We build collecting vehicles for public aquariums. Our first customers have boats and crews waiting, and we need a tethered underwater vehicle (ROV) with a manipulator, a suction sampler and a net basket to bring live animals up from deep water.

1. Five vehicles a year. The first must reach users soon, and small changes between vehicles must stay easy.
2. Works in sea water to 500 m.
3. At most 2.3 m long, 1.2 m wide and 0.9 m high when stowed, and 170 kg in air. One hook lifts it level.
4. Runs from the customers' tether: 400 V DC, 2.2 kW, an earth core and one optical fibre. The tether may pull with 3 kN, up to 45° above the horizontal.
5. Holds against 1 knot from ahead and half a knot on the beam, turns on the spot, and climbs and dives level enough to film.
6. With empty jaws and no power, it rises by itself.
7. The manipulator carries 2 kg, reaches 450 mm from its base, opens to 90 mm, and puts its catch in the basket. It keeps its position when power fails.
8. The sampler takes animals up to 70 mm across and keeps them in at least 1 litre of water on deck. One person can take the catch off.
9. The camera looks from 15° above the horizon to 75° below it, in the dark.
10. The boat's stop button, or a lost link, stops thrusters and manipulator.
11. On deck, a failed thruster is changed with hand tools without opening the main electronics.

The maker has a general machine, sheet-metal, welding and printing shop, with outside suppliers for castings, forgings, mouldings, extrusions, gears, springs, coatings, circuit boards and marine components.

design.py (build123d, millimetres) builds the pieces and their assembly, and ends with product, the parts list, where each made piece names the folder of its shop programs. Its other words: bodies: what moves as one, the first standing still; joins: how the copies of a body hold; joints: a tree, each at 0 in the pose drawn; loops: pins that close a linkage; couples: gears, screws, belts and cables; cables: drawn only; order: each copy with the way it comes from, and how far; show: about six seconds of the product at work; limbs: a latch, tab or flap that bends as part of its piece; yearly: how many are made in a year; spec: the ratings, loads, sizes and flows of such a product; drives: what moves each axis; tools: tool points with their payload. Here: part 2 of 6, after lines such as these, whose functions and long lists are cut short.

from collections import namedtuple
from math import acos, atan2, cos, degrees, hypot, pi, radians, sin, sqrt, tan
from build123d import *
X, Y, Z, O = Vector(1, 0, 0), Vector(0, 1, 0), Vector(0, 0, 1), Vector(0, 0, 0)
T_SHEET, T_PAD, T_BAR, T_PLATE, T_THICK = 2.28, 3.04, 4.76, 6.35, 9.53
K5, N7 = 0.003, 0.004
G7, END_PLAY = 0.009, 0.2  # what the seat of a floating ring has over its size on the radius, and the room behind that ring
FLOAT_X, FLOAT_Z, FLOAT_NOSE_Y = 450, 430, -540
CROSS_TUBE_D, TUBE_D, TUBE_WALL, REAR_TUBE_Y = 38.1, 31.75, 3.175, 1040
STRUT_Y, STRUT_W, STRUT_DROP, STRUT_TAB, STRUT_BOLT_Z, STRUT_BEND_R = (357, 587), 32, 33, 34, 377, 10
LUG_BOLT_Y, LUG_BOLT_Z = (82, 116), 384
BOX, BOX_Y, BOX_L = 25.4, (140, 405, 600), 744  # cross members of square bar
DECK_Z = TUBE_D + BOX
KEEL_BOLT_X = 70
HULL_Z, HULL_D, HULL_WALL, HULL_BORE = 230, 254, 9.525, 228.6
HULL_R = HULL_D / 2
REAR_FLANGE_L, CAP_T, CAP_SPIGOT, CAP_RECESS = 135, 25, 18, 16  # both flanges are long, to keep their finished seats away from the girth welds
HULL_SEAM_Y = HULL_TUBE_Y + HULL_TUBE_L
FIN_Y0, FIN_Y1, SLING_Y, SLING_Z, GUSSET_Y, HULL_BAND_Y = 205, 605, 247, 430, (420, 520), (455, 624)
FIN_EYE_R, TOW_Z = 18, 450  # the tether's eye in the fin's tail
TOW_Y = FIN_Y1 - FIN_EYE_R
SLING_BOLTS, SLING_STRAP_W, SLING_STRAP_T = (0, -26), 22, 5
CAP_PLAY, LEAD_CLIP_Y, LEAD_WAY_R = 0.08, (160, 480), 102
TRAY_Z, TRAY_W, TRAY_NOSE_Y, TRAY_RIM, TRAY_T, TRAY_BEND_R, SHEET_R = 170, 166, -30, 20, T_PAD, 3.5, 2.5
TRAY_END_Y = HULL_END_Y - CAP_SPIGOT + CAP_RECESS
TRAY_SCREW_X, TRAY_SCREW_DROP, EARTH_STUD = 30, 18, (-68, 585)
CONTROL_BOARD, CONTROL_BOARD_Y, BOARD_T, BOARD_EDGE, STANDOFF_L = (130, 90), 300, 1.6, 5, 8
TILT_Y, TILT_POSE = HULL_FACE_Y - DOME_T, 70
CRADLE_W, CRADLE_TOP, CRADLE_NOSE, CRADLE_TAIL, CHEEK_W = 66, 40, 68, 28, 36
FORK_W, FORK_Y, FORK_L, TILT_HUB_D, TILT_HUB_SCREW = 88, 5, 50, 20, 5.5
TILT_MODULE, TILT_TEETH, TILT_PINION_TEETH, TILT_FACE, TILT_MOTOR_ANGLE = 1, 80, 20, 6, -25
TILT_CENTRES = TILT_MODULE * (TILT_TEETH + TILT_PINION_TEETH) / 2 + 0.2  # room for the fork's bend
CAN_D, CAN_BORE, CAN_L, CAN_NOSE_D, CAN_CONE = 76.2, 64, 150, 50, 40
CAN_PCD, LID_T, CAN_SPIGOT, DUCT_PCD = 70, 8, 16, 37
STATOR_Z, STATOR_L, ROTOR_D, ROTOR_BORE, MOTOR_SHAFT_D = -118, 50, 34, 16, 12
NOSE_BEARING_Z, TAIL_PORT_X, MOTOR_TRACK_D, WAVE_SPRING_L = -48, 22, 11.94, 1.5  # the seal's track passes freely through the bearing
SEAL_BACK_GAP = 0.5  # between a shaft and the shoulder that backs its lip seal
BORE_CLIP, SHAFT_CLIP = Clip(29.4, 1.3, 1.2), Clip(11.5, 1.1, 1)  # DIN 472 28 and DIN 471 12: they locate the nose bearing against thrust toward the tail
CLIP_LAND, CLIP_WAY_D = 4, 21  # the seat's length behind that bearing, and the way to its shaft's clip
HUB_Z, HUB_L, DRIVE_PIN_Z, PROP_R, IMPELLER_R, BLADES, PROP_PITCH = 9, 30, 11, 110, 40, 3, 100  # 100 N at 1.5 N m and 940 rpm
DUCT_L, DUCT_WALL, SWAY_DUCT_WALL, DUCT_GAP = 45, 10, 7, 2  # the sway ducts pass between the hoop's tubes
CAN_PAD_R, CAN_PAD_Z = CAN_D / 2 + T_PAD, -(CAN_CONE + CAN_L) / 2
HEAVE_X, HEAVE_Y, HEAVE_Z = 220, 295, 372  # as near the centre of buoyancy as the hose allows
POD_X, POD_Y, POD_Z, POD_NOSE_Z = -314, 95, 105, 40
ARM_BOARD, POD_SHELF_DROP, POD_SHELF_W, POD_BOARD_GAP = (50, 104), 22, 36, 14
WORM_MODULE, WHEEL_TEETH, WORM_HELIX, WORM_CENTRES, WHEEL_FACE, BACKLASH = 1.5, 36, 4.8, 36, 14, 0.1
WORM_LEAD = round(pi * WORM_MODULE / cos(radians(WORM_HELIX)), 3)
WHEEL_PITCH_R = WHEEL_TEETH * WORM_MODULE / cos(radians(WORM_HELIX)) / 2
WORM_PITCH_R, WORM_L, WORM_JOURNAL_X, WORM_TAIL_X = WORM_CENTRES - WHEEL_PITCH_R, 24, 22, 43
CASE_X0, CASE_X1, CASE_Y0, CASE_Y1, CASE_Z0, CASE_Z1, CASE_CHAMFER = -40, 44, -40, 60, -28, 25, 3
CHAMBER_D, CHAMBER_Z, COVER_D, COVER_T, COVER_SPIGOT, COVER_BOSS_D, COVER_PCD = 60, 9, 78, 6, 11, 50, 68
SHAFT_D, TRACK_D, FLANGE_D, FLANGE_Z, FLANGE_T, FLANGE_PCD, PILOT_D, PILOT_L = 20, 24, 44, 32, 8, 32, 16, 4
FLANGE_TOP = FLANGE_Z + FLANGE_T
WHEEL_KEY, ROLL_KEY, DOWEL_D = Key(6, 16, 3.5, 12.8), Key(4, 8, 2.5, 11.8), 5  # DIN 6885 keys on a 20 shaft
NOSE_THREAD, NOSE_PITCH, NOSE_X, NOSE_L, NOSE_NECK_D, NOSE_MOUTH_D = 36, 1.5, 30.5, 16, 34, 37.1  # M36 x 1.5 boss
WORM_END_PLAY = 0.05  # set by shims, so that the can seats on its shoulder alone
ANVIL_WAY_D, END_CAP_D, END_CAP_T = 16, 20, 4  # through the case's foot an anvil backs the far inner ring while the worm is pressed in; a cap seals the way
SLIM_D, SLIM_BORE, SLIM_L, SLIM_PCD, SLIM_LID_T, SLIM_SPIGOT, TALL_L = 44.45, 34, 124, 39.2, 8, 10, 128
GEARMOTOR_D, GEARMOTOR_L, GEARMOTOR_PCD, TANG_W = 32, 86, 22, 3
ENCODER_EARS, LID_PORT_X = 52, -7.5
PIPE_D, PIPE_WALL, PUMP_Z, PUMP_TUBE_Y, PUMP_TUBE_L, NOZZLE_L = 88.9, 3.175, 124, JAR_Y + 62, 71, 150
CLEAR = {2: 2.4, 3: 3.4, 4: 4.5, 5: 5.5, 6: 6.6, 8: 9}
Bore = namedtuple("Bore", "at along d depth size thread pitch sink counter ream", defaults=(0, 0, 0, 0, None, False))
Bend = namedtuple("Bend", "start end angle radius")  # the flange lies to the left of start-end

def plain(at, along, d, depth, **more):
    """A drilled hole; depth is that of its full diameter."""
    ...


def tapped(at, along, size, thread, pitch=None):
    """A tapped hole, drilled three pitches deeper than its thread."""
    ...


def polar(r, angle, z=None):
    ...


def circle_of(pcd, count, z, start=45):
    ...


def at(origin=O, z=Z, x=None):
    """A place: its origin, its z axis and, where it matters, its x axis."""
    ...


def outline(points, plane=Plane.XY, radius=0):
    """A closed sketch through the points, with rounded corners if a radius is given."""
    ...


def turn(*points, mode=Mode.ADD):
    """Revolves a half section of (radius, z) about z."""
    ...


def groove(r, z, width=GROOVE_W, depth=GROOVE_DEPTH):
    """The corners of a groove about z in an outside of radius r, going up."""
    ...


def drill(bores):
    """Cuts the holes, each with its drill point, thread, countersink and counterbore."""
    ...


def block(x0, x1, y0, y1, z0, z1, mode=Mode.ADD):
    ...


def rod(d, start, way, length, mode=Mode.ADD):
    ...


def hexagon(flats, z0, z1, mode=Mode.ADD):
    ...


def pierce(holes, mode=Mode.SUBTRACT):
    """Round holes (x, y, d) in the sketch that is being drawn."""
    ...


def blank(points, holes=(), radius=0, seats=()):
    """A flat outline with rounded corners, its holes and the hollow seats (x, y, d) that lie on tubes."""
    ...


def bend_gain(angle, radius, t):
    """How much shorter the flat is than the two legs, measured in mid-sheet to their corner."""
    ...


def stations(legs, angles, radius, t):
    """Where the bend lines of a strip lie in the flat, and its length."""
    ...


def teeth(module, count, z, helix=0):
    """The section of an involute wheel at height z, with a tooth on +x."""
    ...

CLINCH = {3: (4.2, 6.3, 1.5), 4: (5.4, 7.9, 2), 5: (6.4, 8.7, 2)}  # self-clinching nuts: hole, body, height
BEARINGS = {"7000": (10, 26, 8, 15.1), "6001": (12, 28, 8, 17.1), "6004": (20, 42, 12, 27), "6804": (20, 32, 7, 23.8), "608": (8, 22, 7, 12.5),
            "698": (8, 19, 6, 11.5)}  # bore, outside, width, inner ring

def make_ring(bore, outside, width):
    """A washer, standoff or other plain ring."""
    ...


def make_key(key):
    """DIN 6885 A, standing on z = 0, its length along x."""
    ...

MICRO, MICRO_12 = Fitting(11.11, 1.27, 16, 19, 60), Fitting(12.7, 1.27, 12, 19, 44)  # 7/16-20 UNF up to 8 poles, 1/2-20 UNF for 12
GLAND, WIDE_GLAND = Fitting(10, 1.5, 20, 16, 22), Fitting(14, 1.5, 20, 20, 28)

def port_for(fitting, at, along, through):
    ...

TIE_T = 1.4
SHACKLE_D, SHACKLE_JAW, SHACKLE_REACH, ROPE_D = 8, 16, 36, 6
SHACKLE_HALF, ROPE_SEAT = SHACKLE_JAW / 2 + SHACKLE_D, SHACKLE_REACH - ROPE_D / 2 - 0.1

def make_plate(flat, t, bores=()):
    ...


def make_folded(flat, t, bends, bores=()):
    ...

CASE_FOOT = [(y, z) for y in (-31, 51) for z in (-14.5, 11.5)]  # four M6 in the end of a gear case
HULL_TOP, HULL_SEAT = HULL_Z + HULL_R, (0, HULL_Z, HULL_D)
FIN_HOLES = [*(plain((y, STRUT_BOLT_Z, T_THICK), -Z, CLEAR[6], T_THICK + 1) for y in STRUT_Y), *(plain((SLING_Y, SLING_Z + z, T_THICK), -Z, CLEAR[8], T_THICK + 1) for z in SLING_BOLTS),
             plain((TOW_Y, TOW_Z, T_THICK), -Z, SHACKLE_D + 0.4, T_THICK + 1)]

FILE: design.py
def make_fin():
    """In the vehicle's y and z; it carries the sling, takes the tether's pull in an eye, and bridges a band and the girth weld."""
    r = FIN_EYE_R
    return make_plate(blank([(FIN_Y0, HULL_TOP), (FIN_Y1, HULL_TOP), (FIN_Y1, TOW_Z + r, 9), (TOW_Y - 12, TOW_Z + r), (TOW_Y - 55, 412), (SLING_Y + 70, 428), (SLING_Y + 12, SLING_Z + r),
                             (SLING_Y - 12, SLING_Z + r), (FIN_Y0, 415)], seats=[(y, HULL_TOP, 20) for y in (HULL_BAND_Y[0], HULL_SEAM_Y)]), T_THICK, FIN_HOLES)


def make_yoke_lug():
    return make_plate(blank([(62, HULL_TOP), (136, HULL_TOP), (136, 400, 6), (62, 400, 6)], [(y, LUG_BOLT_Z, CLEAR[8]) for y in LUG_BOLT_Y]), T_THICK)


def make_gusset():
    """In the vehicle's x and z."""
    return make_plate(blank([(T_THICK / 2, 300), (78, 300), (78, 340), (16, 402), (T_THICK / 2, 402)], seats=[HULL_SEAT]), T_PLATE)


def make_keel():
    return make_plate(blank([(-88, TUBE_D, 5), (88, TUBE_D, 5), (88, 160), (-88, 160)], [(x, DECK_Z - BOX / 2, CLEAR[8]) for x in (-KEEL_BOLT_X, KEEL_BOLT_X)] + [(0, 72, 30)], seats=[HULL_SEAT]), T_THICK)


def make_wing():
    tip, middle = HEAVE_X - CAN_PAD_R, HEAVE_Z + CAN_PAD_Z
    return make_plate(blank([(90, 190), (tip, middle - 26), (tip, middle + 26), (90, 290)], seats=[HULL_SEAT]), T_THICK)


TETHER_STANDOUT, TETHER_DROOP = 27, 18
TETHER_PLUG_WAY = Vector(0, -cos(radians(TETHER_DROOP)), -sin(radians(TETHER_DROOP)))


def make_tether_socket():
    """Right-angle bulkhead connector, M16 x 1.5; the plug leaves along +x."""
    with BuildPart() as part:
        turn((0, -16), (8, -16, 1), (8, 0), (14, 0), (14, TETHER_STANDOUT), (0, TETHER_STANDOUT))
        hexagon(30, 0, 8)
        rod(40, (-20, 0, TETHER_STANDOUT), X, 42)
        rod(31, (22, 0, TETHER_STANDOUT), X, 50)
    return part.part


TETHER_PLUG_L = 175


def make_tether_plug():
    with BuildPart() as part:
        turn((0, 72), (13, 72), (13, 100), (10, 130), (10, 145), (11.5, 145, 0.5), (11.5, TETHER_PLUG_L, 1), (0, TETHER_PLUG_L))
    return part.part


# The tether's termination and its clamp, about the rear tube
ANCHOR_D, ANCHOR_PITCH, ANCHOR_HEAD_D, ANCHOR_NOSE, ANCHOR_TAIL, ANCHOR_NUT_T = 30, 1.5, 36, -68, 58, 10
ANCHOR_W, ANCHOR_HALF, ANCHOR_CAP_T, ANCHOR_SLIT, ANCHOR_WEB = 44, 37, 26, 1, 4
ANCHOR_RISE = (CROSS_TUBE_D + ANCHOR_D) / 2 + ANCHOR_WEB
ANCHOR_SCREWS = [(y, ANCHOR_W / 2 + x) for y in (-28, 28) for x in (-14, 14)]
ANCHOR_TAPS = [tapped((y, ANCHOR_SLIT / 2, x), Y, 8, 16) for y, x in ANCHOR_SCREWS]
ANCHOR_CAP_HOLES = [plain((y, -ANCHOR_CAP_T, x), Y, CLEAR[8], ANCHOR_CAP_T + 1) for y, x in ANCHOR_SCREWS]
ANCHOR_BORE = plain((-ANCHOR_HALF, ANCHOR_RISE, ANCHOR_W / 2), X, ANCHOR_D + 0.5, 2 * ANCHOR_HALF + 1)
ANCHOR_EYE = Vector(0, ANCHOR_NOSE - 16, ANCHOR_RISE)
ANCHOR_SPOUT, ANCHOR_SPOUT_L = at((0, -ANCHOR_HALF - 12, ANCHOR_RISE), (0.5, -0.7, -0.5)), 50
STROP = Vector(0, REAR_TUBE_Y, FLOAT_Z) + ANCHOR_EYE - Vector(0, TOW_Y, TOW_Z)  # from pin to pin
WHIP_D, WHIP_TIE_X, WHIP_TIE_WAY, WHIP_SLANT = 17, -145, Vector(0, -0.6, 0.8), 57
WHIP_IN_TIE = at(X * (CROSS_TUBE_D / 2 + WHIP_D / 2 + 2), Z, X) * Rot(WHIP_SLANT, 0, 0)


def make_tether_anchor():
    """Armour termination. The tether plugs in at +y, the eye on the same axis leads its pull into the strop, and the whip leaves by the spout."""
    with BuildPart() as part:
        rod(ANCHOR_HEAD_D, (0, ANCHOR_NOSE, ANCHOR_RISE), Y, -ANCHOR_HALF - ANCHOR_NOSE)
        rod(ANCHOR_D, (0, -ANCHOR_HALF, ANCHOR_RISE), Y, ANCHOR_HALF + ANCHOR_TAIL)
        add(Solid.make_cylinder(WHIP_D / 2 + 2, ANCHOR_SPOUT_L, Plane(ANCHOR_SPOUT)))
        block(-T_THICK / 2, T_THICK / 2, ANCHOR_EYE.Y, ANCHOR_NOSE, ANCHOR_RISE - 11, ANCHOR_RISE + 11)
        rod(22, ANCHOR_EYE - X * T_THICK / 2, X, T_THICK)
        rod(SHACKLE_D + 0.4, ANCHOR_EYE - X * T_THICK / 2, X, T_THICK, Mode.SUBTRACT)
    return part.part


def make_anchor_nut():
    with BuildPart() as part:
        hexagon(ANCHOR_HEAD_D, 0, ANCHOR_NUT_T)
        rod(ANCHOR_D, O, Z, ANCHOR_NUT_T, Mode.SUBTRACT)
    return part.part


def flat_anchor_half(side, height):
    """Half of the split clamp, in the vehicle's y and z."""
    split_z, back = side * ANCHOR_SLIT / 2, side * height
    return blank([(-ANCHOR_HALF, split_z), (ANCHOR_HALF, split_z), (ANCHOR_HALF, back, 2), (-ANCHOR_HALF, back, 2)], seats=[(0, 0, CROSS_TUBE_D)])


def flat_anchor_block():
    return flat_anchor_half(1, ANCHOR_RISE + ANCHOR_W / 2)


def flat_anchor_cap():
    return flat_anchor_half(-1, ANCHOR_CAP_T)


def make_anchor_block():
    return make_plate(flat_anchor_block(), ANCHOR_W, ANCHOR_TAPS + [ANCHOR_BORE])


def make_anchor_cap():
    return make_plate(flat_anchor_cap(), ANCHOR_W, ANCHOR_CAP_HOLES)


def make_strop():
    """Wire rope along z, with a thimble eye and a ferrule at each end."""
    eye = 11
    with BuildPart() as part:
        rod(ROPE_D - 0.2, Z * (ROPE_SEAT + 2 * eye + 5), Z, STROP.length - 2 * (ROPE_SEAT + 2 * eye + 5))
        for z, way in ((ROPE_SEAT + eye, Z), (STROP.length - ROPE_SEAT - eye, -Z)):
            with Locations(at(Z * z, X, Y)):
                Torus(eye, ROPE_D / 2)
            rod(2 * ROPE_D, Z * z + way * (eye - 1), way, 26)
    return part.part


def make_whip_tie():
    """A figure of eight round the cross tube and the tether's whip."""
    with BuildPart() as part:
        for d, place in ((CROSS_TUBE_D, Location()), (WHIP_D + 0.6, WHIP_IN_TIE)):
            add(make_ring(d, d + 2 * TIE_T, 4.8).moved(place * Pos(0, 0, -2.4)))
    return part.part


def make_strut_tie():
    """Slantwise round a strut and the whip on it, to keep the whip off the heave propeller's nut, which turns outside the cage"""
    half = (STRUT_W * sqrt(2) + 5) / 2
    with BuildPart() as part:
        for grow, mode in ((TIE_T, Mode.ADD), (0, Mode.SUBTRACT)):
            side = [(half + grow, -T_PLATE / 2 - grow), (half + grow, T_PLATE / 2 + grow / 2), (10 + grow / 2, T_PLATE / 2 + WHIP_D + 2 + grow)]
            extrude(outline(side + [(-x, y) for x, y in reversed(side)]), 2.4, both=True, mode=mode)
    return part.part


def make_lead_clip():
    """Carries the neck's leads along the crown of the hull, which lies toward +y."""
    with BuildPart() as part:
        with BuildSketch():
            Circle(HULL_R - HULL_WALL - 0.03)
            with Locations((0, LEAD_WAY_R + 10)):
                Rectangle(46, 32, mode=Mode.INTERSECT)
            with Locations((0, LEAD_WAY_R + 3)):
                RectangleRounded(42, 14, 3, mode=Mode.SUBTRACT)
        extrude(amount=8, both=True)
    return part.part


def make_sling():
    """A bail of stiff wire rope. Its swaged straps are bolted on both sides of the fin, so it stands by itself, clear of the propellers."""
    x, neck, top = (T_THICK + SLING_STRAP_T) / 2, FIN_EYE_R + 3, FIN_EYE_R + 48
    with BuildPart() as part:
        with BuildLine() as way:
            Spline((-x, 0, top - 2), (-22, 0, 112), (-60, 0, 177), (-108, 0, 264), (-137, 0, 320), (-114, 0, 349), (-81, 0, 333), (-62, 0, 273), (-22, 0, 177), (1, 0, 112), (x, 0, top - 2), tangents=(Z, -Z))
        with BuildSketch(Plane(way.line @ 0, z_dir=way.line % 0)):
            Circle(ROPE_D / 2)
        sweep(path=way.line)
        for side in (-1, 1):
            rod(2 * ROPE_D, (side * x, 0, neck), Z, top - neck)
            with BuildSketch(Plane.YZ.offset(side * x)):
                with Locations((0, neck + 8)):
                    RectangleRounded(SLING_STRAP_W, neck + 20 - SLING_BOLTS[1], 8, align=(Align.CENTER, Align.MAX))
                pierce([(0, z, CLEAR[8]) for z in SLING_BOLTS])
            extrude(amount=SLING_STRAP_T / 2, both=True)
    return part.part


# ---------------------------------------------------------------- tray and camera

Unit = namedtuple("Unit", "width length height screw places")
DRIVER_BAYS = [(38 * (k - 1.5), y) for y in (450, 530) for k in range(4)]
UNITS = {"Compass": Unit(44, 50, 20, 3, [(-38, 90)]), "Small converter": Unit(61, 58, 22, 3, [(38, 211)]), "Fibre modem": Unit(60, 58, 24, 3, [(-38, 211)]),
         "Contactor": Unit(44, 44, 50, 4, [(-42, 383)]), "Bus block": Unit(80, 34, 26, 4, [(30, 383)]),
         "Arm breaker": Unit(36, 70, 26, 3, DRIVER_BAYS[:1]), "Motor driver": Unit(36, 70, 20, 3, DRIVER_BAYS[1:]), "Plug panel": Unit(100, 34, 26, 4, [(0, 592)])}
CONVERTER, CONVERTER_DROP, STRIP_T = Unit(160, 70, 42, 4, [(0, 0)]), 19, 6  # its base plate lies in heat paste on the wetted rear cap
CONVERTER_SCREWS = [(x, y) for x in (-70, 70) for y in (-15, 15)]
CONVERTER_HOLES = [plain((*p, CONVERTER.height - STRIP_T), -Z, CLEAR[4], CONVERTER.height) for p in CONVERTER_SCREWS]
CAP_CONVERTER_HOLES = [tapped((x, y + CONVERTER_DROP, CAP_RECESS - CAP_SPIGOT), Z, 4, 10.5) for x, y in CONVERTER_SCREWS]


def unit_holes(unit):
    return [tapped((side * (unit.width / 2 - 8), side * (unit.length / 2 - 8), 0), Z, unit.screw, 8) for side in (-1, 1)]


def make_unit(unit, holes=None):
    """A potted unit with a terminal strip across each end of its top."""
    with BuildPart() as part:
        block(-unit.width / 2, unit.width / 2, -unit.length / 2, unit.length / 2, 0, unit.height - STRIP_T)
        fillet(part.edges().filter_by(Axis.Z), 3)
        for y in (-unit.length / 2 + 2, unit.length / 2 - 12):
            block(-unit.width / 2 + 5, unit.width / 2 - 5, y, y + 10, unit.height - STRIP_T, unit.height)
        drill(holes or unit_holes(unit))
    return part.part


BLOWER = Unit(76, 76, 30, 4, [(38, 125)])


def make_blower():
    """Drives the hull's air aft over the small converter and the drivers; it returns along the wetted wall."""
    with BuildPart() as part:
        block(-BLOWER.width / 2, BLOWER.width / 2, -BLOWER.length / 2, BLOWER.length / 2, 0, BLOWER.height)
        fillet(part.edges().filter_by(Axis.Z), 6)
        rod(50, Z * 4, Z, BLOWER.height, Mode.SUBTRACT)
        block(-30, -4, 0, BLOWER.length, 4, BLOWER.height - 3, Mode.SUBTRACT)
        drill(unit_holes(BLOWER))
    return part.part


def board_holes(size):
    return [(i * (size[0] / 2 - BOARD_EDGE), j * (size[1] / 2 - BOARD_EDGE)) for i in (-1, 1) for j in (-1, 1)]


def make_board(size, holes):
    return make_plate(blank([(i * size[0] / 2, j * size[1] / 2) for i, j in ((-1, -1), (1, -1), (1, 1), (-1, 1))], [(x, y, 3.2) for x, y in holes], 2), BOARD_T)


CONTROL_HOLES = board_holes(CONTROL_BOARD)
ARM_BOARD_HOLES = [(x, j * (ARM_BOARD[1] / 2 - BOARD_EDGE)) for x, j in ((-11, -1), (11, -1), (-11, 1), (11, 1))]


CONTROL_SOCKETS = {"left lamp": (-46, -37), "down lamp": (-31, -37), "locator": (-16, -37), "right lamp": (-1, -37), "camera": (17, -37), "tilt": (40, -37), "supply": (-57, -8), "modem": (-57, 16),
                   "contactor": (-40, 37), "drivers": (-15, 37), "arm": (10, 37), "depth": (35, 37), "blower": (56, -10), "compass": (56, 12), "leak": (42, 22), "tilt angle": (42, -9), "breaker": (-22, 16)}
ARM_SOCKETS = {"supply": (0, -39), "slew": (-19, 30), "shoulder": (19, 30), "elbow": (-19, 10), "lamp": (19, 12), "wrist": (-19, -16)}


def make_control_board():
    return make_board(CONTROL_BOARD, CONTROL_HOLES)


def make_arm_board():
    return make_board(ARM_BOARD, ARM_BOARD_HOLES)


SHEET_GAIN, TRAY_GAIN = bend_gain(90, SHEET_R, T_SHEET) / 2, bend_gain(90, TRAY_BEND_R, TRAY_T) / 2
TRAY_SIDE, TRAY_NOSE, TRAY_TAIL = TRAY_W / 2 - TRAY_GAIN, TRAY_NOSE_Y + TRAY_GAIN, TRAY_END_Y - TRAY_T / 2 - TRAY_GAIN
TRAY_RIM_Y, TRAY_FOOT, TRAY_TONGUE = (TRAY_NOSE_Y + 18, TRAY_END_Y - 22), 48, 50
TRAY_BENDS = [Bend((-TRAY_SIDE, TRAY_RIM_Y[0]), (-TRAY_SIDE, TRAY_RIM_Y[1]), 90, TRAY_BEND_R), Bend((TRAY_SIDE, TRAY_RIM_Y[1]), (TRAY_SIDE, TRAY_RIM_Y[0]), 90, TRAY_BEND_R),
              Bend((TRAY_FOOT, TRAY_NOSE), (-TRAY_FOOT, TRAY_NOSE), -90, TRAY_BEND_R), Bend((-TRAY_TONGUE, TRAY_TAIL), (TRAY_TONGUE, TRAY_TAIL), -90, TRAY_BEND_R)]
FORK_SCREWS = [(x, FORK_Y + y) for x in (-28, 28) for y in (-15, 15)]
TRAY_NUTS = [plain((x, y, 0), Z, CLINCH[4][0], TRAY_T + 1) for x, y in FORK_SCREWS]
TRAY_SEATS = [plain((x, CONTROL_BOARD_Y + y, TRAY_T), -Z, 4.2, TRAY_T + 1) for x, y in CONTROL_HOLES]
# On the tray's foot, in x and under the hull's axis: two glides that keep the metal off the sealing bore, and the leak probe
GLIDE_D, GLIDE_L, PROBE_DROP = 28, 13, 88
GLIDES = [polar((HULL_BORE - GLIDE_D) / 2 - 0.3, 90 + side * 22) for side in (-1, 1)]
PROBE_HOLES = [tapped((x, 0, 0), Z, 3, 6) for x in (-6, 6)]


def flat_tray():
    """In the vehicle's x and y; the nose turns down into a foot."""
    def foot(drop):
        return TRAY_NOSE + TRAY_GAIN - (drop - (HULL_Z - TRAY_Z + TRAY_T / 2))

    side = TRAY_SIDE + TRAY_RIM
    half = [(TRAY_FOOT, foot(GLIDES[0][1] + 9), 5), (TRAY_FOOT, TRAY_RIM_Y[0]), (side, TRAY_RIM_Y[0], 4), (side, TRAY_RIM_Y[1], 4), (TRAY_TONGUE, TRAY_RIM_Y[1]), (TRAY_TONGUE, TRAY_TAIL + 24, 4)]
    holes = [(x + b.at.X, y + b.at.Y, CLEAR[unit.screw]) for unit in (*UNITS.values(), BLOWER) for x, y in unit.places for b in unit_holes(unit)]
    holes += [(x, TRAY_TAIL - TRAY_GAIN + TRAY_SCREW_DROP - TRAY_T / 2, CLEAR[5]) for x in (-TRAY_SCREW_X, TRAY_SCREW_X)] + [(*EARTH_STUD, CLEAR[4])]
    holes += [(x, foot(drop), CLEAR[5]) for x, drop in GLIDES] + [(b.at.X, foot(PROBE_DROP), CLEAR[3]) for b in PROBE_HOLES]
    return blank(half + [(-p[0], *p[1:]) for p in reversed(half)], holes)


def make_tray():
    return make_folded(flat_tray(), TRAY_T, TRAY_BENDS, TRAY_NUTS + TRAY_SEATS)


def make_tray_glide():
    with BuildPart() as part:
        turn((CLEAR[5] / 2, 0), (GLIDE_D / 2, 0, 3.5), (GLIDE_D / 2, GLIDE_L, 3.5), (CLEAR[5] / 2, GLIDE_L))
    return part.part


def make_leak_probe():
    """Its two pins reach down along -y, into the bilge."""
    with BuildPart() as part:
        block(-11, 11, -14, 6, 0, 10)
        for x in (-4, 4):
            rod(2, (x, -14, 5), -Y, 9)
        drill(PROBE_HOLES)
    return part.part


FORK_SIDE = FORK_W / 2 + T_SHEET / 2 - SHEET_GAIN
FORK_BENDS = [Bend((-FORK_SIDE, FORK_Y - FORK_L / 2), (-FORK_SIDE, FORK_Y + FORK_L / 2), 90, SHEET_R), Bend((FORK_SIDE, FORK_Y + FORK_L / 2), (FORK_SIDE, FORK_Y - FORK_L / 2), 90, SHEET_R)]
TILT_MOTOR = (TILT_Y + TILT_CENTRES * cos(radians(TILT_MOTOR_ANGLE)), HULL_Z + TILT_CENTRES * sin(radians(TILT_MOTOR_ANGLE)))
TILT_MOTOR_SCREW, TILT_SENSOR_FOOT = 9, 21
TILT_SENSOR_SCREWS = [(TILT_SENSOR_FOOT, y) for y in (-6, 6)]
FORK_NUTS = [plain((FORK_W / 2 + T_SHEET, TILT_Y + y, HULL_Z - TRAY_Z + z), -X, CLINCH[3][0], T_SHEET + 1) for y, z in TILT_SENSOR_SCREWS]
FORK_BORES = [plain((FORK_W / 2 + T_SHEET, TILT_Y, HULL_Z - TRAY_Z), -X, TILT_HUB_D, FORK_W + 8, ream=True)]


def flat_fork():
    def arm(y, z):
        return (FORK_SIDE - SHEET_GAIN + z - TRAY_Z - T_SHEET / 2, y)

    front, back = FORK_Y - FORK_L / 2, FORK_Y + FORK_L / 2
    half = [arm(front, TRAY_Z + 12), arm(TILT_MOTOR[0] - 8, TRAY_Z + 19), arm(TILT_Y - 6, HULL_Z - 18), arm(TILT_Y - 17, HULL_Z - 7), arm(TILT_Y - 17, HULL_Z + 8),
            arm(TILT_Y - 7, HULL_Z + 17), arm(TILT_Y + 20, HULL_Z + 17), arm(back, TRAY_Z + 32)]
    x, y = arm(*TILT_MOTOR)
    holes = [(*p, CLEAR[4]) for p in FORK_SCREWS] + [(-x, y, 10.2), *((-x, y + side * TILT_MOTOR_SCREW, CLEAR[2]) for side in (-1, 1))]
    return blank(half + [(-x, y) for x, y in reversed(half)], holes)


def make_fork():
    return make_folded(flat_fork(), T_SHEET, FORK_BENDS, FORK_BORES + FORK_NUTS)


CRADLE_SIDE = CRADLE_W / 2 - T_SHEET / 2 - SHEET_GAIN
CRADLE_BENDS = [Bend((-CRADLE_SIDE, -CRADLE_NOSE), (-CRADLE_SIDE, CRADLE_TAIL), -90, SHEET_R), Bend((CRADLE_SIDE, CRADLE_TAIL), (CRADLE_SIDE, -CRADLE_NOSE), -90, SHEET_R)]
CAMERA_SCREWS = [(-12, 2), (12, 2), (-12, -30), (12, -30), (-6, -58), (6, -58)]
CRADLE_NUTS = [plain((side * CRADLE_W / 2, y, -CRADLE_TOP), -X * side, CLINCH[3][0], T_SHEET + 1) for side in (-1, 1) for y in (-TILT_HUB_SCREW, TILT_HUB_SCREW)]
CAMERA_HOLES = [tapped((x, y, CRADLE_TOP), -Z, 3, 5) for x, y in CAMERA_SCREWS]


def flat_cradle():
    lip, tip = CRADLE_SIDE + 12, CRADLE_SIDE - SHEET_GAIN + CRADLE_TOP + T_SHEET / 2 + 13
    half = [(lip, -CRADLE_NOSE), (lip, -CHEEK_W), (tip, -CHEEK_W / 2 + 4), (tip, CHEEK_W / 2 - 4), (lip, CRADLE_TAIL)]
    return blank(half + [(-x, y) for x, y in reversed(half)], [(*p, CLEAR[3]) for p in CAMERA_SCREWS])


def make_cradle():
    return make_folded(flat_cradle(), T_SHEET, CRADLE_BENDS, CRADLE_NUTS)


def make_camera():
    """Block camera, about the tilt axis; it looks along -y."""
    with BuildPart() as part:
        block(-25, 25, -CRADLE_NOSE + 4, CRADLE_TAIL - 4, -14, CRADLE_TOP)
        fillet(part.edges().filter_by(Axis.Y), 3)
        rod(42, (0, -CRADLE_NOSE + 4, 12), -Y, 8)
        rod(34, (0, -CRADLE_NOSE - 4, 12), Y, 3, Mode.SUBTRACT)
        block(-24, 2, CRADLE_TAIL - 4, CRADLE_TAIL + 14, 16, 38)
        block(6, 24, CRADLE_TAIL - 4, CRADLE_TAIL + 18, 20, 36)
        drill(CAMERA_HOLES)
    return part.part


TILT_HUB_L = FORK_W / 2 + T_SHEET + 0.4 - CRADLE_W / 2
TILT_GEAR_Z = TILT_HUB_L + 3
TILT_HEAD_Z = TILT_GEAR_Z + TILT_FACE
TILT_MAGNET_D, TILT_MAGNET_L = 4, 5  # magnetised across; it stands proud between the hub's screws, within the sensor's reach
TILT_MAGNET_SEAT_D, TILT_MAGNET_SEAT_L, TILT_SENSOR_L = 3.9, 3, 16
TILT_SENSOR_Z = CRADLE_W / 2 + TILT_HEAD_Z + 4 - FORK_W / 2 - T_SHEET
TILT_SENSOR_HOLES = [plain((*p, TILT_SENSOR_Z + 2), -Z, CLEAR[3], TILT_SENSOR_Z + 3) for p in TILT_SENSOR_SCREWS]
TILT_HUB_HOLES = [plain((0, y, TILT_HEAD_Z), -Z, CLEAR[3], TILT_HEAD_Z + 1) for y in (-TILT_HUB_SCREW, TILT_HUB_SCREW)]
TILT_PINION_HOLES = [tapped((7, 0, TILT_FACE + 4), -X, 3, 6.1)._replace(depth=7.4)]


def tilt_hub():
    r = TILT_HUB_D / 2 - 0.04
    return [(0, 0), (r, 0, 0.5), (r, TILT_HUB_L), (14, TILT_HUB_L)]


def make_tilt_gear():
    with BuildPart() as part:
        turn(*tilt_hub(), (14, TILT_GEAR_Z), (0, TILT_GEAR_Z))
        extrude(teeth(TILT_MODULE, TILT_TEETH, TILT_GEAR_Z), TILT_FACE, Z)
        drill(TILT_HUB_HOLES)
    return part.part


def make_tilt_stub():
    seat, floor = TILT_MAGNET_SEAT_D / 2, TILT_HEAD_Z - TILT_MAGNET_SEAT_L
    with BuildPart() as part:
        turn(*tilt_hub(), (14, TILT_HEAD_Z, 1), (seat, TILT_HEAD_Z), (seat, floor), (0, floor))
        drill(TILT_HUB_HOLES)
    return part.part


def make_tilt_sensor():
    """Stands on the fork's cheek, and reads the magnet in the stub."""
    with BuildPart() as part:
        turn((0, TILT_SENSOR_Z), (11, TILT_SENSOR_Z), (11, TILT_SENSOR_Z + TILT_SENSOR_L, 1), (0, TILT_SENSOR_Z + TILT_SENSOR_L))
        block(0, TILT_SENSOR_FOOT + 4, -10, 10, TILT_SENSOR_Z, TILT_SENSOR_Z + 2)
        block(TILT_SENSOR_FOOT - 4, TILT_SENSOR_FOOT + 4, -10, 10, 0, TILT_SENSOR_Z)
        drill(TILT_SENSOR_HOLES)
    return part.part


def make_tilt_pinion():
    with BuildPart() as part:
        extrude(teeth(TILT_MODULE, TILT_PINION_TEETH, 0), TILT_FACE, Z)
        rod(14, Z * TILT_FACE, Z, 8)
        rod(4, O, Z, TILT_FACE + 8, Mode.SUBTRACT)
        drill(TILT_PINION_HOLES)
    return part.part


TILT_MOTOR_HOLES = [tapped((0, y, 0), -Z, 2, 4) for y in (-TILT_MOTOR_SCREW, TILT_MOTOR_SCREW)]


def make_tilt_motor():
    with BuildPart() as part:
        turn((0, -62), (11, -62, 1), (11, -26), (12, -26), (12, 0), (5, 0), (5, 2), (2.05, 2), (2.05, -8), (0, -8))
        drill(TILT_MOTOR_HOLES)
    return part.part


def make_tilt_motor_shaft():
    with BuildPart() as part:
        turn((0, -8), (1.99, -8), (1.99, 19, 0.3), (0, 19))
        block(1.5, 3, -3, 3, 8, 20, Mode.SUBTRACT)
    return part.part


# ---------------------------------------------------------------- motor units

TAIL_Z = -CAN_L
CAN_TAIL_HOLES = [tapped(p, Z, 3, 8) for p in circle_of(CAN_PCD, 4, TAIL_Z)]
CAN_NOSE_HOLES = [tapped(p, -Z, 4, 9) for p in circle_of(DUCT_PCD, 4, 0)]
LID_HOLES = [plain(p, Z, CLEAR[3], LID_T + 1) for p in circle_of(CAN_PCD, 4, -LID_T)]


def lid_port(x, y, fitting=MICRO, t=LID_T, spigot=CAN_SPIGOT):
    return port_for(fitting, (x, y, -t), Z, t + spigot)


def oil_ports(x, y, t=LID_T, spigot=CAN_SPIGOT):
    """One for the compensator's line, and one to bleed the air."""
    return [tapped((x, side * y, -t), Z, 5, 7.5)._replace(depth=t + spigot + 1) for side in (1, -1)]


TAIL_OIL_PORTS, TALL_OIL_PORTS, SLIM_OIL_PORTS = oil_ports(-8, 21), oil_ports(8, 18), oil_ports(9, 6.5, SLIM_LID_T, SLIM_SPIGOT)
TAIL_SEAT_Z = CAN_SPIGOT - BEARINGS["6001"][2] - WAVE_SPRING_L
TAIL_PORTS = [lid_port(TAIL_PORT_X, 0)]
POD_GLANDS = {"wrist": (0, 2, WIDE_GLAND), "shoulder": (-12, 21, GLAND), "elbow": (-23, -2, GLAND), "lamp": (12, 21, GLAND), "slew": (23, -2, GLAND)}
POD_PORTS = [lid_port(*gland) for gland in POD_GLANDS.values()]
TALL_PORTS = [lid_port(LID_PORT_X, 0)]
POD_SHELF_HOLES = [tapped((x, -POD_SHELF_DROP + 10, CAN_SPIGOT), -Z, 3, 8) for x in (-10, 10)]
POD_NOSE_PORT = port_for(MICRO, Z * POD_NOSE_Z, -Z, POD_NOSE_Z + 11)
DRIVE_PIN_HOLE = [plain((MOTOR_SHAFT_D / 2, 0, DRIVE_PIN_Z), -X, 3, MOTOR_SHAFT_D + 2, ream=True)]

SHAFT_END_Z, SHAFT_BAR_D, SHAFT_RELIEF = HUB_Z + HUB_L + 9.6, 15.875, (HUB_Z + HUB_L, HUB_Z + HUB_L + 2)


def can_outside():
    return [(CAN_BORE / 2, TAIL_Z + 2), (CAN_BORE / 2 + 0.6, TAIL_Z), (CAN_D / 2, TAIL_Z, 0.5), (CAN_D / 2, -CAN_CONE), (CAN_NOSE_D / 2, -4), (CAN_NOSE_D / 2, 0, 0.5)]


def make_motor_can():
    shoulder, way, seat, r, mouth = STATOR_Z + STATOR_L, CLIP_WAY_D / 2, NOSE_BEARING_Z + 8, 14 - N7, NOSE_BEARING_Z - CLIP_LAND
    clip = groove(r, NOSE_BEARING_Z - BORE_CLIP.groove_w / 2, BORE_CLIP.groove_w, r - BORE_CLIP.groove_d / 2)
    with BuildPart() as part:
        turn(*can_outside(), (12, 0, 0.5), (12, -7), (way, -7), (way, seat + 2), (12, seat + 2), (12, seat), (r, seat), *reversed(clip), (r, mouth, 0.5), (30, mouth), (30, shoulder),
             (CAN_BORE / 2, shoulder))
        drill(CAN_TAIL_HOLES + CAN_NOSE_HOLES)
    return part.part


def make_pod_can():
    with BuildPart() as part:
        turn(*can_outside()[:3], (CAN_D / 2, -8), (14, POD_NOSE_Z), (0, POD_NOSE_Z), (0, -10), (CAN_BORE / 2, -10))
        drill(CAN_TAIL_HOLES + [POD_NOSE_PORT])
    return part.part


def lid_outside(d=CAN_D, bore=CAN_BORE, t=LID_T, spigot=CAN_SPIGOT):
    """A lid whose flange lies under z = 0 and whose spigot carries an O-ring."""
    r = bore / 2 - 0.03
    return [(0, -t), (d / 2, -t, 0.5), (d / 2, 0, 0.3), (r, 0), *groove(r, spigot / 2), (r, spigot, 0.6)]


def make_tail_cap():
    """The tail bearing floats in it, on a wave spring."""
    with BuildPart() as part:
        turn(*lid_outside(), (14 + G7, CAN_SPIGOT, 0.5), (14 + G7, TAIL_SEAT_Z), (10, TAIL_SEAT_Z), (10, TAIL_SEAT_Z - 1), (0, TAIL_SEAT_Z - 1))
        drill(LID_HOLES + TAIL_PORTS + TAIL_OIL_PORTS)
    return part.part


def make_pod_cap():
    with BuildPart() as part:
        turn(*lid_outside(), (0, CAN_SPIGOT))
        drill(LID_HOLES + POD_PORTS + POD_SHELF_HOLES)
    return part.part


def make_motor_shaft():
    r, tail, (seat, thread) = MOTOR_SHAFT_D / 2 + K5, TAIL_Z + CAN_SPIGOT, SHAFT_RELIEF
    clip = groove(r, NOSE_BEARING_Z + 8 + SHAFT_CLIP.groove_w / 2, SHAFT_CLIP.groove_w, r - SHAFT_CLIP.groove_d / 2)
    with BuildPart() as part:
        turn((0, tail - 8), (r, tail - 8, 0.5), (r, tail), (SHAFT_BAR_D / 2, tail, 0.3), (SHAFT_BAR_D / 2, NOSE_BEARING_Z, 0.3), (r, NOSE_BEARING_Z), *clip, (r, NOSE_BEARING_Z + 11),
             (MOTOR_TRACK_D / 2, NOSE_BEARING_Z + 12), (MOTOR_TRACK_D / 2, seat, 0.4), (3.1, seat), (3.1, thread), (4, thread), (4, SHAFT_END_Z, 0.8), (0, SHAFT_END_Z))
        drill(DRIVE_PIN_HOLE)
    return part.part


def make_stator():
    r = ROTOR_D / 2 + 0.5
    with BuildPart() as part:
        turn((r, 0), (r + 2, 0), (r + 2, -8, 2), (28, -8, 2), (28, 0), (CAN_BORE / 2 - 0.02, 0), (CAN_BORE / 2 - 0.02, STATOR_L), (28, STATOR_L), (28, STATOR_L + 8, 2), (r + 2, STATOR_L + 8, 2),
             (r + 2, STATOR_L), (r, STATOR_L))
    return part.part


def blade(tip_r, pitch, hand):
    """One blade along x: lens sections, each set at the pitch angle of its radius."""
    sections, size = [], (tip_r / PROP_R) ** 0.6
    for share, chord, thick in ((0, 20, 10), (0.25, 36, 8), (0.5, 48, 5.6), (0.75, 56, 4), (0.92, 44, 3), (1, 20, 2.6)):
        r, angle = 8 + (tip_r - 9 - 0.005 * tip_r) * share, atan2(pitch, 2 * pi * (8 + (tip_r - 8) * share))
        half, thick = min(chord * size, (HUB_L - 9) / sin(angle)) / 2, max(thick * size, 2.6)
        plane = Plane((r, 0, HUB_L / 2 + 1), x_dir=(0, cos(angle), hand * sin(angle)), z_dir=X)
        backs = [Edge.make_three_point_arc((-half, side * 0.7), (0, side * thick / 2), (half, side * 0.7)) for side in (-1, 1)]
        sections.append(Wire(backs + [Edge.make_line((x, -0.7), (x, 0.7)) for x in (-half, half)]).moved(Location(plane)))
    return Solid.make_loft(sections)


def make_screw_propeller(tip_r, pitch, hand):
    with BuildPart() as part:
        turn((0, 0), (20, 0, 0.5), (20, 6), (13, HUB_L), (0, HUB_L))
        one = blade(tip_r, pitch, hand)
        add([one.rotate(Axis.Z, k * 360 / BLADES + 30) for k in range(BLADES)])
        rod(MOTOR_SHAFT_D + 0.3, O, Z, HUB_L, Mode.SUBTRACT)
        block(-13, 13, -1.65, 1.65, 0, DRIVE_PIN_Z - HUB_Z + 1.5, Mode.SUBTRACT)
    return part.part


def make_right_propeller():
    return make_screw_propeller(PROP_R, PROP_PITCH, 1)


def make_left_propeller():
    return make_screw_propeller(PROP_R, PROP_PITCH, -1)


def make_impeller():
    return make_screw_propeller(IMPELLER_R, PROP_PITCH, 1)


SPINNER_R, SPINNER_CONE, SPINNER_TIP_R, SPINNER_L = 13, 24, 7, 36
SPINNER_TAP, SPINNER_BAR_HOLE = tapped(O, Z, 8, 11), [plain((SPINNER_R, 0, SPINNER_CONE - 4), -X, 4, 2 * SPINNER_R)]  # for a tommy bar


def make_spinner():
    """The nut of a heave propeller; it stands out of the cage, where a tommy bar reaches it."""
    with BuildPart() as part:
        turn((0, 0), (SPINNER_R, 0), (SPINNER_R, 6), (SPINNER_TIP_R + 2, SPINNER_CONE), (SPINNER_TIP_R, SPINNER_CONE), (SPINNER_TIP_R, SPINNER_L), (0, SPINNER_L))
        fillet(part.edges().sort_by(Axis.Z)[-1], SPINNER_TIP_R - 1)
        drill([SPINNER_TAP] + SPINNER_BAR_HOLE)
    return part.part


DUCT_HUB_T, DUCT_STRUT = 8, 10
DUCT_HOLES = [plain(p, -Z, CLEAR[4], DUCT_HUB_T + 1, counter=(8.5, 3)) for p in circle_of(DUCT_PCD, 4, DUCT_HUB_T)]


def make_duct(wall=DUCT_WALL):
    r = PROP_R + DUCT_GAP
    with BuildPart() as part:
        with BuildSketch(Plane.XZ):
            with BuildLine():
                Polyline((r, 14), (r, DUCT_L), (r + 3, DUCT_L), (r + wall, 4), (r + wall - 1.5, 0), (r + 4, 0))
                RadiusArc((r + 4, 0), (r, 14), 26.5)
            make_face()
        revolve(axis=Axis.Z)
        with BuildSketch():
            Rectangle(2 * r + 10, DUCT_STRUT)
            Rectangle(DUCT_STRUT, 2 * r + 10)
            Circle(23, mode=Mode.SUBTRACT)
        extrude(amount=DUCT_STRUT)
        add(make_ring(26, CAN_NOSE_D + 4, DUCT_HUB_T))
        drill(DUCT_HOLES)
    return part.part


def make_sway_duct():
    return make_duct(SWAY_DUCT_WALL)


# The heave propellers' cages: a fingertip that enters a slot ends short of the blades
CAGE_R, CAGE_H, CAGE_GRID_T, CAGE_SLOT, CAGE_BAR, CAGE_SLOTS = 121, 45, 4, 6, 2.6, 10
CAGE_PCD = PROP_R + DUCT_GAP + CAGE_R  # the middle of the wall
CAGE_TAPS = [tapped(p, -Z, 4, 10) for p in circle_of(CAGE_PCD, 6, CAGE_H)]
CAGE_LID_HOLES = [plain(p, -Z, CLEAR[4], CAGE_GRID_T + 1) for p in circle_of(CAGE_PCD, 6, CAGE_GRID_T)]


def cage_grid(eye_r):
    """Round bars on twelve ribs, about an eye for the shaft or its nut."""
    with BuildSketch() as grid:
        Circle(CAGE_R)
        for k in range(CAGE_SLOTS):
            r = PROP_R + DUCT_GAP - k * (CAGE_SLOT + CAGE_BAR)
            Circle(r, mode=Mode.SUBTRACT)
            Circle(r - CAGE_SLOT)
        with PolarLocations(70, 12):
            Rectangle(88, 4)
        Circle(eye_r, mode=Mode.SUBTRACT)
    return grid.sketch


def make_heave_cage():
    with BuildPart() as part:
        extrude(cage_grid(13), CAGE_GRID_T)
        add(make_ring(26, CAN_NOSE_D + 4, DUCT_HUB_T))
        add(make_ring(2 * (PROP_R + DUCT_GAP), 2 * CAGE_R, CAGE_H))
        drill(DUCT_HOLES + CAGE_TAPS)
    return part.part


def make_cage_lid():
    return make_plate(cage_grid(SPINNER_R + 3), CAGE_GRID_T, CAGE_LID_HOLES)


def make_pump_guard():
    """Closes the pump's outlet to fingers"""
    with BuildSketch() as flat:
        Circle(PIPE_D / 2)
        pierce([(0, 0, 26), *((b.at.X, b.at.Y, CLEAR[4]) for b in DUCT_HOLES)])
        with PolarLocations(0, 16):
            Polygon((25.5, -3.8), (41, -6.8), (41, 6.8), (25.5, 3.8), align=None, mode=Mode.SUBTRACT)
    return make_plate(flat.sketch, T_SHEET)


POD_SHELF_FLAT = stations((POD_BOARD_GAP + ARM_BOARD[1] + 2 - T_SHEET / 2, 16 + T_SHEET / 2), (90,), SHEET_R, T_SHEET)
POD_SHELF_L = POD_BOARD_GAP + ARM_BOARD[1] + 2
POD_SHELF_BENDS = [Bend((-POD_SHELF_W / 2, POD_SHELF_FLAT[0]), (POD_SHELF_W / 2, POD_SHELF_FLAT[0]), 90, SHEET_R)]
POD_SHELF_BORES = [*(plain((x, ARM_BOARD[1] / 2 + 2 + y, T_SHEET), -Z, 4.2, T_SHEET + 1) for x, y in ARM_BOARD_HOLES),
                   *(plain((b.at.X, POD_SHELF_L, T_SHEET + 10), -Y, CLEAR[3], T_SHEET + 1) for b in POD_SHELF_HOLES)]


def flat_pod_shelf():
    return blank([(-POD_SHELF_W / 2, 0, 2), (POD_SHELF_W / 2, 0, 2), (POD_SHELF_W / 2, POD_SHELF_FLAT[1], 2), (-POD_SHELF_W / 2, POD_SHELF_FLAT[1], 2)])


def make_pod_shelf():
    return make_folded(flat_pod_shelf(), T_SHEET, POD_SHELF_BENDS, POD_SHELF_BORES)


# ---------------------------------------------------------------- worm unit

BEARING_D, BEARING_Z, BEARING_RELIEF_D = BEARINGS["6004"][1], CHAMBER_Z + BEARINGS["6004"][2], 36
CASE_COVER_HOLES = [tapped(p, -Z, 4, 8) for p in circle_of(COVER_PCD, 4, CASE_Z1)]
CASE_END_HOLES = [tapped((CASE_X0, y, z), X, 6, 12.5) for y, z in CASE_FOOT]
CASE_SIDE_HOLES = [tapped((x, CASE_Y0, z), Y, 6, 11.5) for x, z in ((33, -14.5), (33, 11.5), (-26, -1.5))]
CASE_BACK_HOLES = [tapped((0, y, CASE_Z0), Z, 3, 7) for y in (-ENCODER_EARS / 2, ENCODER_EARS / 2)]
CASE_SHOE_HOLES = [tapped((x, y, CASE_Z0), Z, 4, 7.5) for x in (-17, 17) for y in (-31, 51)]
# Round seats as (diameter, where it ends, lead-in at its mouth): down from the cover's face, in from the motor's face, and in from the foot
CASE_OUTPUT_SEATS = ((CHAMBER_D, -CHAMBER_Z, 1), (BEARING_D + 2 * G7, -BEARING_Z - END_PLAY, 0.5), (BEARING_RELIEF_D, -BEARING_Z - 4.5, 0))
CASE_WORM_SEATS = ((NOSE_MOUTH_D, CASE_X1 - 4, 0.6), (NOSE_THREAD - NOSE_PITCH, NOSE_X - 1, 0), (26 + 2 * G7, -WORM_JOURNAL_X - 8, 0.5), (20, -WORM_JOURNAL_X - 11, 0))
END_CAP_SEAT_X = CASE_X0 + END_CAP_T + 0.3
CASE_FOOT_SEATS = ((END_CAP_D, -END_CAP_SEAT_X, 0.5), (ANVIL_WAY_D, WORM_JOURNAL_X + 10, 0))  # as seen from the foot
CASE_THREAD = Bore(Vector(CASE_X1, WORM_CENTRES, 0), -X, NOSE_THREAD - NOSE_PITCH, 0, NOSE_THREAD, 12, NOSE_PITCH)


def seat_section(top, seats):
    """The half section of a stepped bore that starts at top and runs toward -z."""
    points = [(0, top)]
    for d, floor, lead in seats:
        points += [(d / 2 + lead, top), (d / 2, top - lead), (d / 2, floor)] if lead else [(d / 2, top), (d / 2, floor)]
        top = floor
    return points + [(0, top)]


def case_outline():
    return outline([(x, y, CASE_CHAMFER) for x, y in ((CASE_X0, CASE_Y0), (CASE_X1, CASE_Y0), (CASE_X1, CASE_Y1), (CASE_X0, CASE_Y1))], Plane.XY.offset(CASE_Z0))


def make_gear_case():
    with BuildPart() as part:
        extrude(case_outline(), CASE_Z1 - CASE_Z0)
        turn(*seat_section(CASE_Z1, CASE_OUTPUT_SEATS), mode=Mode.SUBTRACT)
        for section, side in ((seat_section(CASE_X1, CASE_WORM_SEATS), -Z), (seat_section(-CASE_X0, CASE_FOOT_SEATS), Z)):
            revolve(outline(section, Plane((0, WORM_CENTRES, 0), x_dir=Y, z_dir=side)), Axis((0, WORM_CENTRES, 0), X), mode=Mode.SUBTRACT)
        rod(NOSE_THREAD, CASE_THREAD.at, -X, CASE_THREAD.thread, Mode.SUBTRACT)
        drill(CASE_COVER_HOLES + CASE_END_HOLES + CASE_SIDE_HOLES + CASE_BACK_HOLES + CASE_SHOE_HOLES)
    return part.part


COVER_HOLES = [plain(p, -Z, CLEAR[4], COVER_T + 1) for p in circle_of(COVER_PCD, 4, COVER_T)]
COVER_BOSS_Z, COVER_BEARING_Z, COVER_SEAL_Z = CHAMBER_Z - CASE_Z1, BEARING_Z - CASE_Z1, COVER_T - 7


def make_output_cover():
    """z = 0 on the case; it holds the lip seal and the front bearing, which stands proud of its boss."""
    r, seat, back, boss = CHAMBER_D / 2 - 0.03, BEARING_D / 2 - N7, TRACK_D / 2 + SEAL_BACK_GAP, COVER_BOSS_Z + 0.5
    with BuildPart() as part:
        turn((seat, boss, 0.5), (COVER_BOSS_D / 2, boss, 0.5), (COVER_BOSS_D / 2, -COVER_SPIGOT), (r, -COVER_SPIGOT, 0.6), *groove(r, -COVER_SPIGOT / 2), (r, 0), (COVER_D / 2, 0, 0.3),
             (COVER_D / 2, COVER_T, 0.8), (17.5, COVER_T, 0.5), (17.5, COVER_SEAL_Z), (back, COVER_SEAL_Z), (back, COVER_BEARING_Z + 1), (BEARING_RELIEF_D / 2, COVER_BEARING_Z + 1),
             (BEARING_RELIEF_D / 2, COVER_BEARING_Z), (seat, COVER_BEARING_Z))
        drill(COVER_HOLES)
    return part.part


def flange_holes(top):
    return [tapped(p, -Z, 5, FLANGE_T + 2) for p in circle_of(FLANGE_PCD, 4, top)]


def flanged_shaft(clip_z, shoulder_z, top, neck=()):
    """The outside of a 20 shaft: DIN 471 groove under clip_z, seal track from shoulder_z, flange under top."""
    r = SHAFT_D / 2 + K5
    return [(r, clip_z - 3.5, 0.5), *groove(r, clip_z - 0.65, 1.3, 0.5), (r, shoulder_z), (TRACK_D / 2, shoulder_z, 0.5), *neck, (TRACK_D / 2, top - FLANGE_T),
            (FLANGE_D / 2, top - FLANGE_T, 0.5), (FLANGE_D / 2, top, 0.5), (PILOT_D / 2 - 0.02, top), (PILOT_D / 2 - 0.02, top + PILOT_L, 0.5)]


def keyseat(z, key):
    """The seat of a key on the +x side of the shaft."""
    add(make_key(key).moved(at((SHAFT_D / 2 - key.seat, 0, z), X, Z)), mode=Mode.SUBTRACT)


def keyway(z0, z1, key):
    block(0, key.way_r, -key.width / 2, key.width / 2, z0, z1, Mode.SUBTRACT)


SHAFT_TAIL_Z, HUB_BORE = -BEARING_Z - 3.5, SHAFT_D + 0.02
OUTPUT_HOLES = [*flange_holes(FLANGE_TOP), plain((FLANGE_PCD / 2, 0, FLANGE_TOP), -Z, DOWEL_D, FLANGE_T + 2, ream=True)]


def make_output_shaft():
    with BuildPart() as part:
        turn((0, SHAFT_TAIL_Z + 3), (3.05, SHAFT_TAIL_Z + 3), (3.05, SHAFT_TAIL_Z), *flanged_shaft(-BEARING_Z, BEARING_Z, FLANGE_TOP), (0, FLANGE_TOP + PILOT_L))
        keyseat(0, WHEEL_KEY)
        drill(OUTPUT_HOLES)
    return part.part


WHEEL_RIM_R, WHEEL_HUB_R, WHEEL_WRAP, WHEEL_CROWN = WHEEL_PITCH_R + 1.5 * WORM_MODULE, 13.4, 56, 0.5


def wheel_gap():
    """One tooth gap on +y: involute in the middle plane, it winds round the worm and opens a little toward the faces."""
    pressure, sections = radians(20), []
    for share in (-1, -0.5, 0, 0.5, 1):
        flank = []
        for r in (WHEEL_PITCH_R - 1.25 * WORM_MODULE, WHEEL_PITCH_R, WHEEL_PITCH_R + 1.2 * WORM_MODULE):
            roll = acos(min(WHEEL_PITCH_R * cos(pressure) / r, 1))
            half = pi / 2 / WHEEL_TEETH + (BACKLASH / 2 + WHEEL_CROWN * share ** 2) / WHEEL_PITCH_R - tan(pressure) + pressure + tan(roll) - roll
            flank.append((r * sin(half), r * cos(half)))
        edges = [Edge.make_three_point_arc(*((side * x, y) for x, y in flank)) for side in (-1, 1)] + [Edge.make_line((-x, y), (x, y)) for x, y in flank[::2]]
        sections.append(Wire(edges).rotate(Axis((0, WORM_CENTRES, 0), X), share * WHEEL_WRAP).moved(Pos(share * WHEEL_WRAP / 360 * WORM_LEAD, 0)))
    return Solid.make_loft(sections)


def make_worm_wheel():
    """Throated, so that it bears on the worm along a line."""
    half, throat = WHEEL_FACE / 2, WORM_PITCH_R - WORM_MODULE
    with BuildPart() as part:
        turn((HUB_BORE / 2, -CHAMBER_Z, 0.4), (WHEEL_HUB_R, -CHAMBER_Z), (WHEEL_HUB_R, 0.5 - CHAMBER_Z), (17, 0.5 - CHAMBER_Z), (17, -half), (WHEEL_RIM_R, -half), (WHEEL_RIM_R, half), (17, half),
             (17, CHAMBER_Z - 0.5), (WHEEL_HUB_R, CHAMBER_Z - 0.5), (WHEEL_HUB_R, CHAMBER_Z), (HUB_BORE / 2, CHAMBER_Z, 0.4))
        Torus(WORM_CENTRES, throat, mode=Mode.SUBTRACT)
        gap = wheel_gap()
        add([gap.rotate(Axis.Z, (k + 0.5) * 360 / WHEEL_TEETH) for k in range(WHEEL_TEETH)], mode=Mode.SUBTRACT)
        keyway(-CHAMBER_Z, CHAMBER_Z, WHEEL_KEY)
    return part.part


WORM_TIP_R, WORM_ROOT_R = round(WORM_PITCH_R + WORM_MODULE, 1), round(WORM_PITCH_R - 1.25 * WORM_MODULE, 2)
WORM_ROOT_W = round(WORM_LEAD / 2 + BACKLASH - 2 * (WORM_PITCH_R - WORM_ROOT_R) * tan(radians(20)), 2)
SLOT_W, SLOT_DEPTH = 3.2, 5
WORM_SLOT_DEPTH = 11  # the tang is home by 3 before the can's thread starts, and the worm turns with the can
WORM_JOURNAL_R = 5 + K5


def worm_blank(r=WORM_JOURNAL_R):
    return [(0, -WORM_JOURNAL_X - 8), (r, -WORM_JOURNAL_X - 8, 0.5), (r, -WORM_JOURNAL_X), (6.75, -WORM_JOURNAL_X, 0.3), (6.75, -WORM_L / 2), (WORM_TIP_R, -WORM_L / 2 + 2), (WORM_TIP_R, WORM_L / 2 - 2),
            (6.75, WORM_L / 2), (6.75, WORM_JOURNAL_X, 0.3), (r, WORM_JOURNAL_X), (r, WORM_TAIL_X, 0.5), (0, WORM_TAIL_X)]


def make_worm():
    """Single start, right hand; the groove crosses z = 0 on +x."""
    out = WORM_TIP_R + 0.3
    mouth = WORM_ROOT_W / 2 + (out - WORM_ROOT_R) * tan(radians(20))
    gap = outline([(WORM_ROOT_R, -WORM_ROOT_W / 2), (out, -mouth), (out, mouth), (WORM_ROOT_R, WORM_ROOT_W / 2)], Plane.XZ).face()
    one_turn = Solid.sweep(gap, Wire([Edge.make_helix(WORM_LEAD, WORM_LEAD, WORM_PITCH_R)]), is_frenet=True)
    with BuildPart() as part:
        add(Solid.revolve(outline(worm_blank(), Plane.XZ).face(), 360, Axis.Z).rotate(Axis.Z, 90))
        for k in range(-3, 3):
            add(one_turn.moved(Pos(0, 0, k * WORM_LEAD)), mode=Mode.SUBTRACT)
        block(-6, 6, -SLOT_W / 2, SLOT_W / 2, WORM_TAIL_X - WORM_SLOT_DEPTH, WORM_TAIL_X, Mode.SUBTRACT)
    return part.part


NOSE_SEAT_Z = CASE_X1 - NOSE_X
NOSE_HOLES = [plain(p, Z, CLEAR[3], NOSE_L + 1, counter=(6, 4)) for p in circle_of(GEARMOTOR_PCD, 4, 0)]
NOSE_THREAD_Z = (2.5, NOSE_SEAT_Z - 3.6)
NOSE_OIL_PCD, OIL_SLOT_W, OIL_SLOT_DEPTH = 28, 3.2, 1
NOSE_OIL_WAYS = [plain(p, Z, 2.5, NOSE_L + 1) for p in circle_of(NOSE_OIL_PCD, 2, 0, 0)]
SHIM_T = NOSE_X - WORM_JOURNAL_X - 8 - WORM_END_PLAY
SLIM_END_HOLES = [tapped(p, -Z, 3, 8) for p in circle_of(SLIM_PCD, 4, SLIM_L)]
TALL_END_HOLES = [tapped(p, -Z, 3, 8) for p in circle_of(CAN_PCD, 4, TALL_L)]
SLIM_LID_HOLES = [plain(p, Z, CLEAR[3], SLIM_LID_T + 1) for p in circle_of(SLIM_PCD, 4, -SLIM_LID_T)]
SLIM_PORTS = [lid_port(LID_PORT_X, 0, MICRO, SLIM_LID_T, SLIM_SPIGOT)]
GEARMOTOR_HOLES = [tapped(p, Z, 3, 6) for p in circle_of(GEARMOTOR_PCD, 4, 0)]


def spanner_holes(d):
    """For a DIN 1810 B hook spanner."""
    return [plain(polar(d / 2, a, NOSE_L + 22), polar(-1, a, 0), 4, 2) for a in (90, 270)]


def can_nose():
    """z = 0 faces the shims on the worm's bearing; the O-ring lies in the thread's relief, and the oil presses it against the shoulder."""
    return [(6, NOSE_L), (6, 1), (8.5, 1), (8.5, 0), (16.8, 0, 0.3), (16.8, NOSE_THREAD_Z[0]), (NOSE_THREAD / 2, NOSE_THREAD_Z[0] + 1.2), (NOSE_THREAD / 2, NOSE_THREAD_Z[1]),
            (NOSE_NECK_D / 2, NOSE_THREAD_Z[1]), (NOSE_NECK_D / 2, NOSE_SEAT_Z), (SLIM_D / 2, NOSE_SEAT_Z, 0.3)]


def oil_slot():
    """Across the nose: it leads the oil ways behind the shims to the middle, and so through the worm's bearing into the case."""
    with BuildSketch() as slot:
        SlotCenterToCenter(NOSE_OIL_PCD, OIL_SLOT_W)
    return slot.sketch


def make_slim_can():
    r = SLIM_BORE / 2
    with BuildPart() as part:
        turn(*can_nose(), (SLIM_D / 2, SLIM_L, 0.3), (r + 0.4, SLIM_L), (r, SLIM_L - 1.5), (r, NOSE_L))
        extrude(oil_slot(), OIL_SLOT_DEPTH, Z, mode=Mode.SUBTRACT)
        drill(NOSE_HOLES + NOSE_OIL_WAYS + SLIM_END_HOLES + spanner_holes(SLIM_D))
    return part.part


def make_tall_can():
    r = CAN_BORE / 2
    with BuildPart() as part:
        turn(*can_nose(), (SLIM_D / 2, NOSE_SEAT_Z + 2), (CAN_D / 2, NOSE_SEAT_Z + 10), (CAN_D / 2, TALL_L, 0.5), (r + 0.6, TALL_L), (r, TALL_L - 2), (r, NOSE_L + 14), (SLIM_BORE / 2, NOSE_L + 6),
             (SLIM_BORE / 2, NOSE_L))
        extrude(oil_slot(), OIL_SLOT_DEPTH, Z, mode=Mode.SUBTRACT)
        drill(NOSE_HOLES + NOSE_OIL_WAYS + TALL_END_HOLES + spanner_holes(CAN_D))
    return part.part
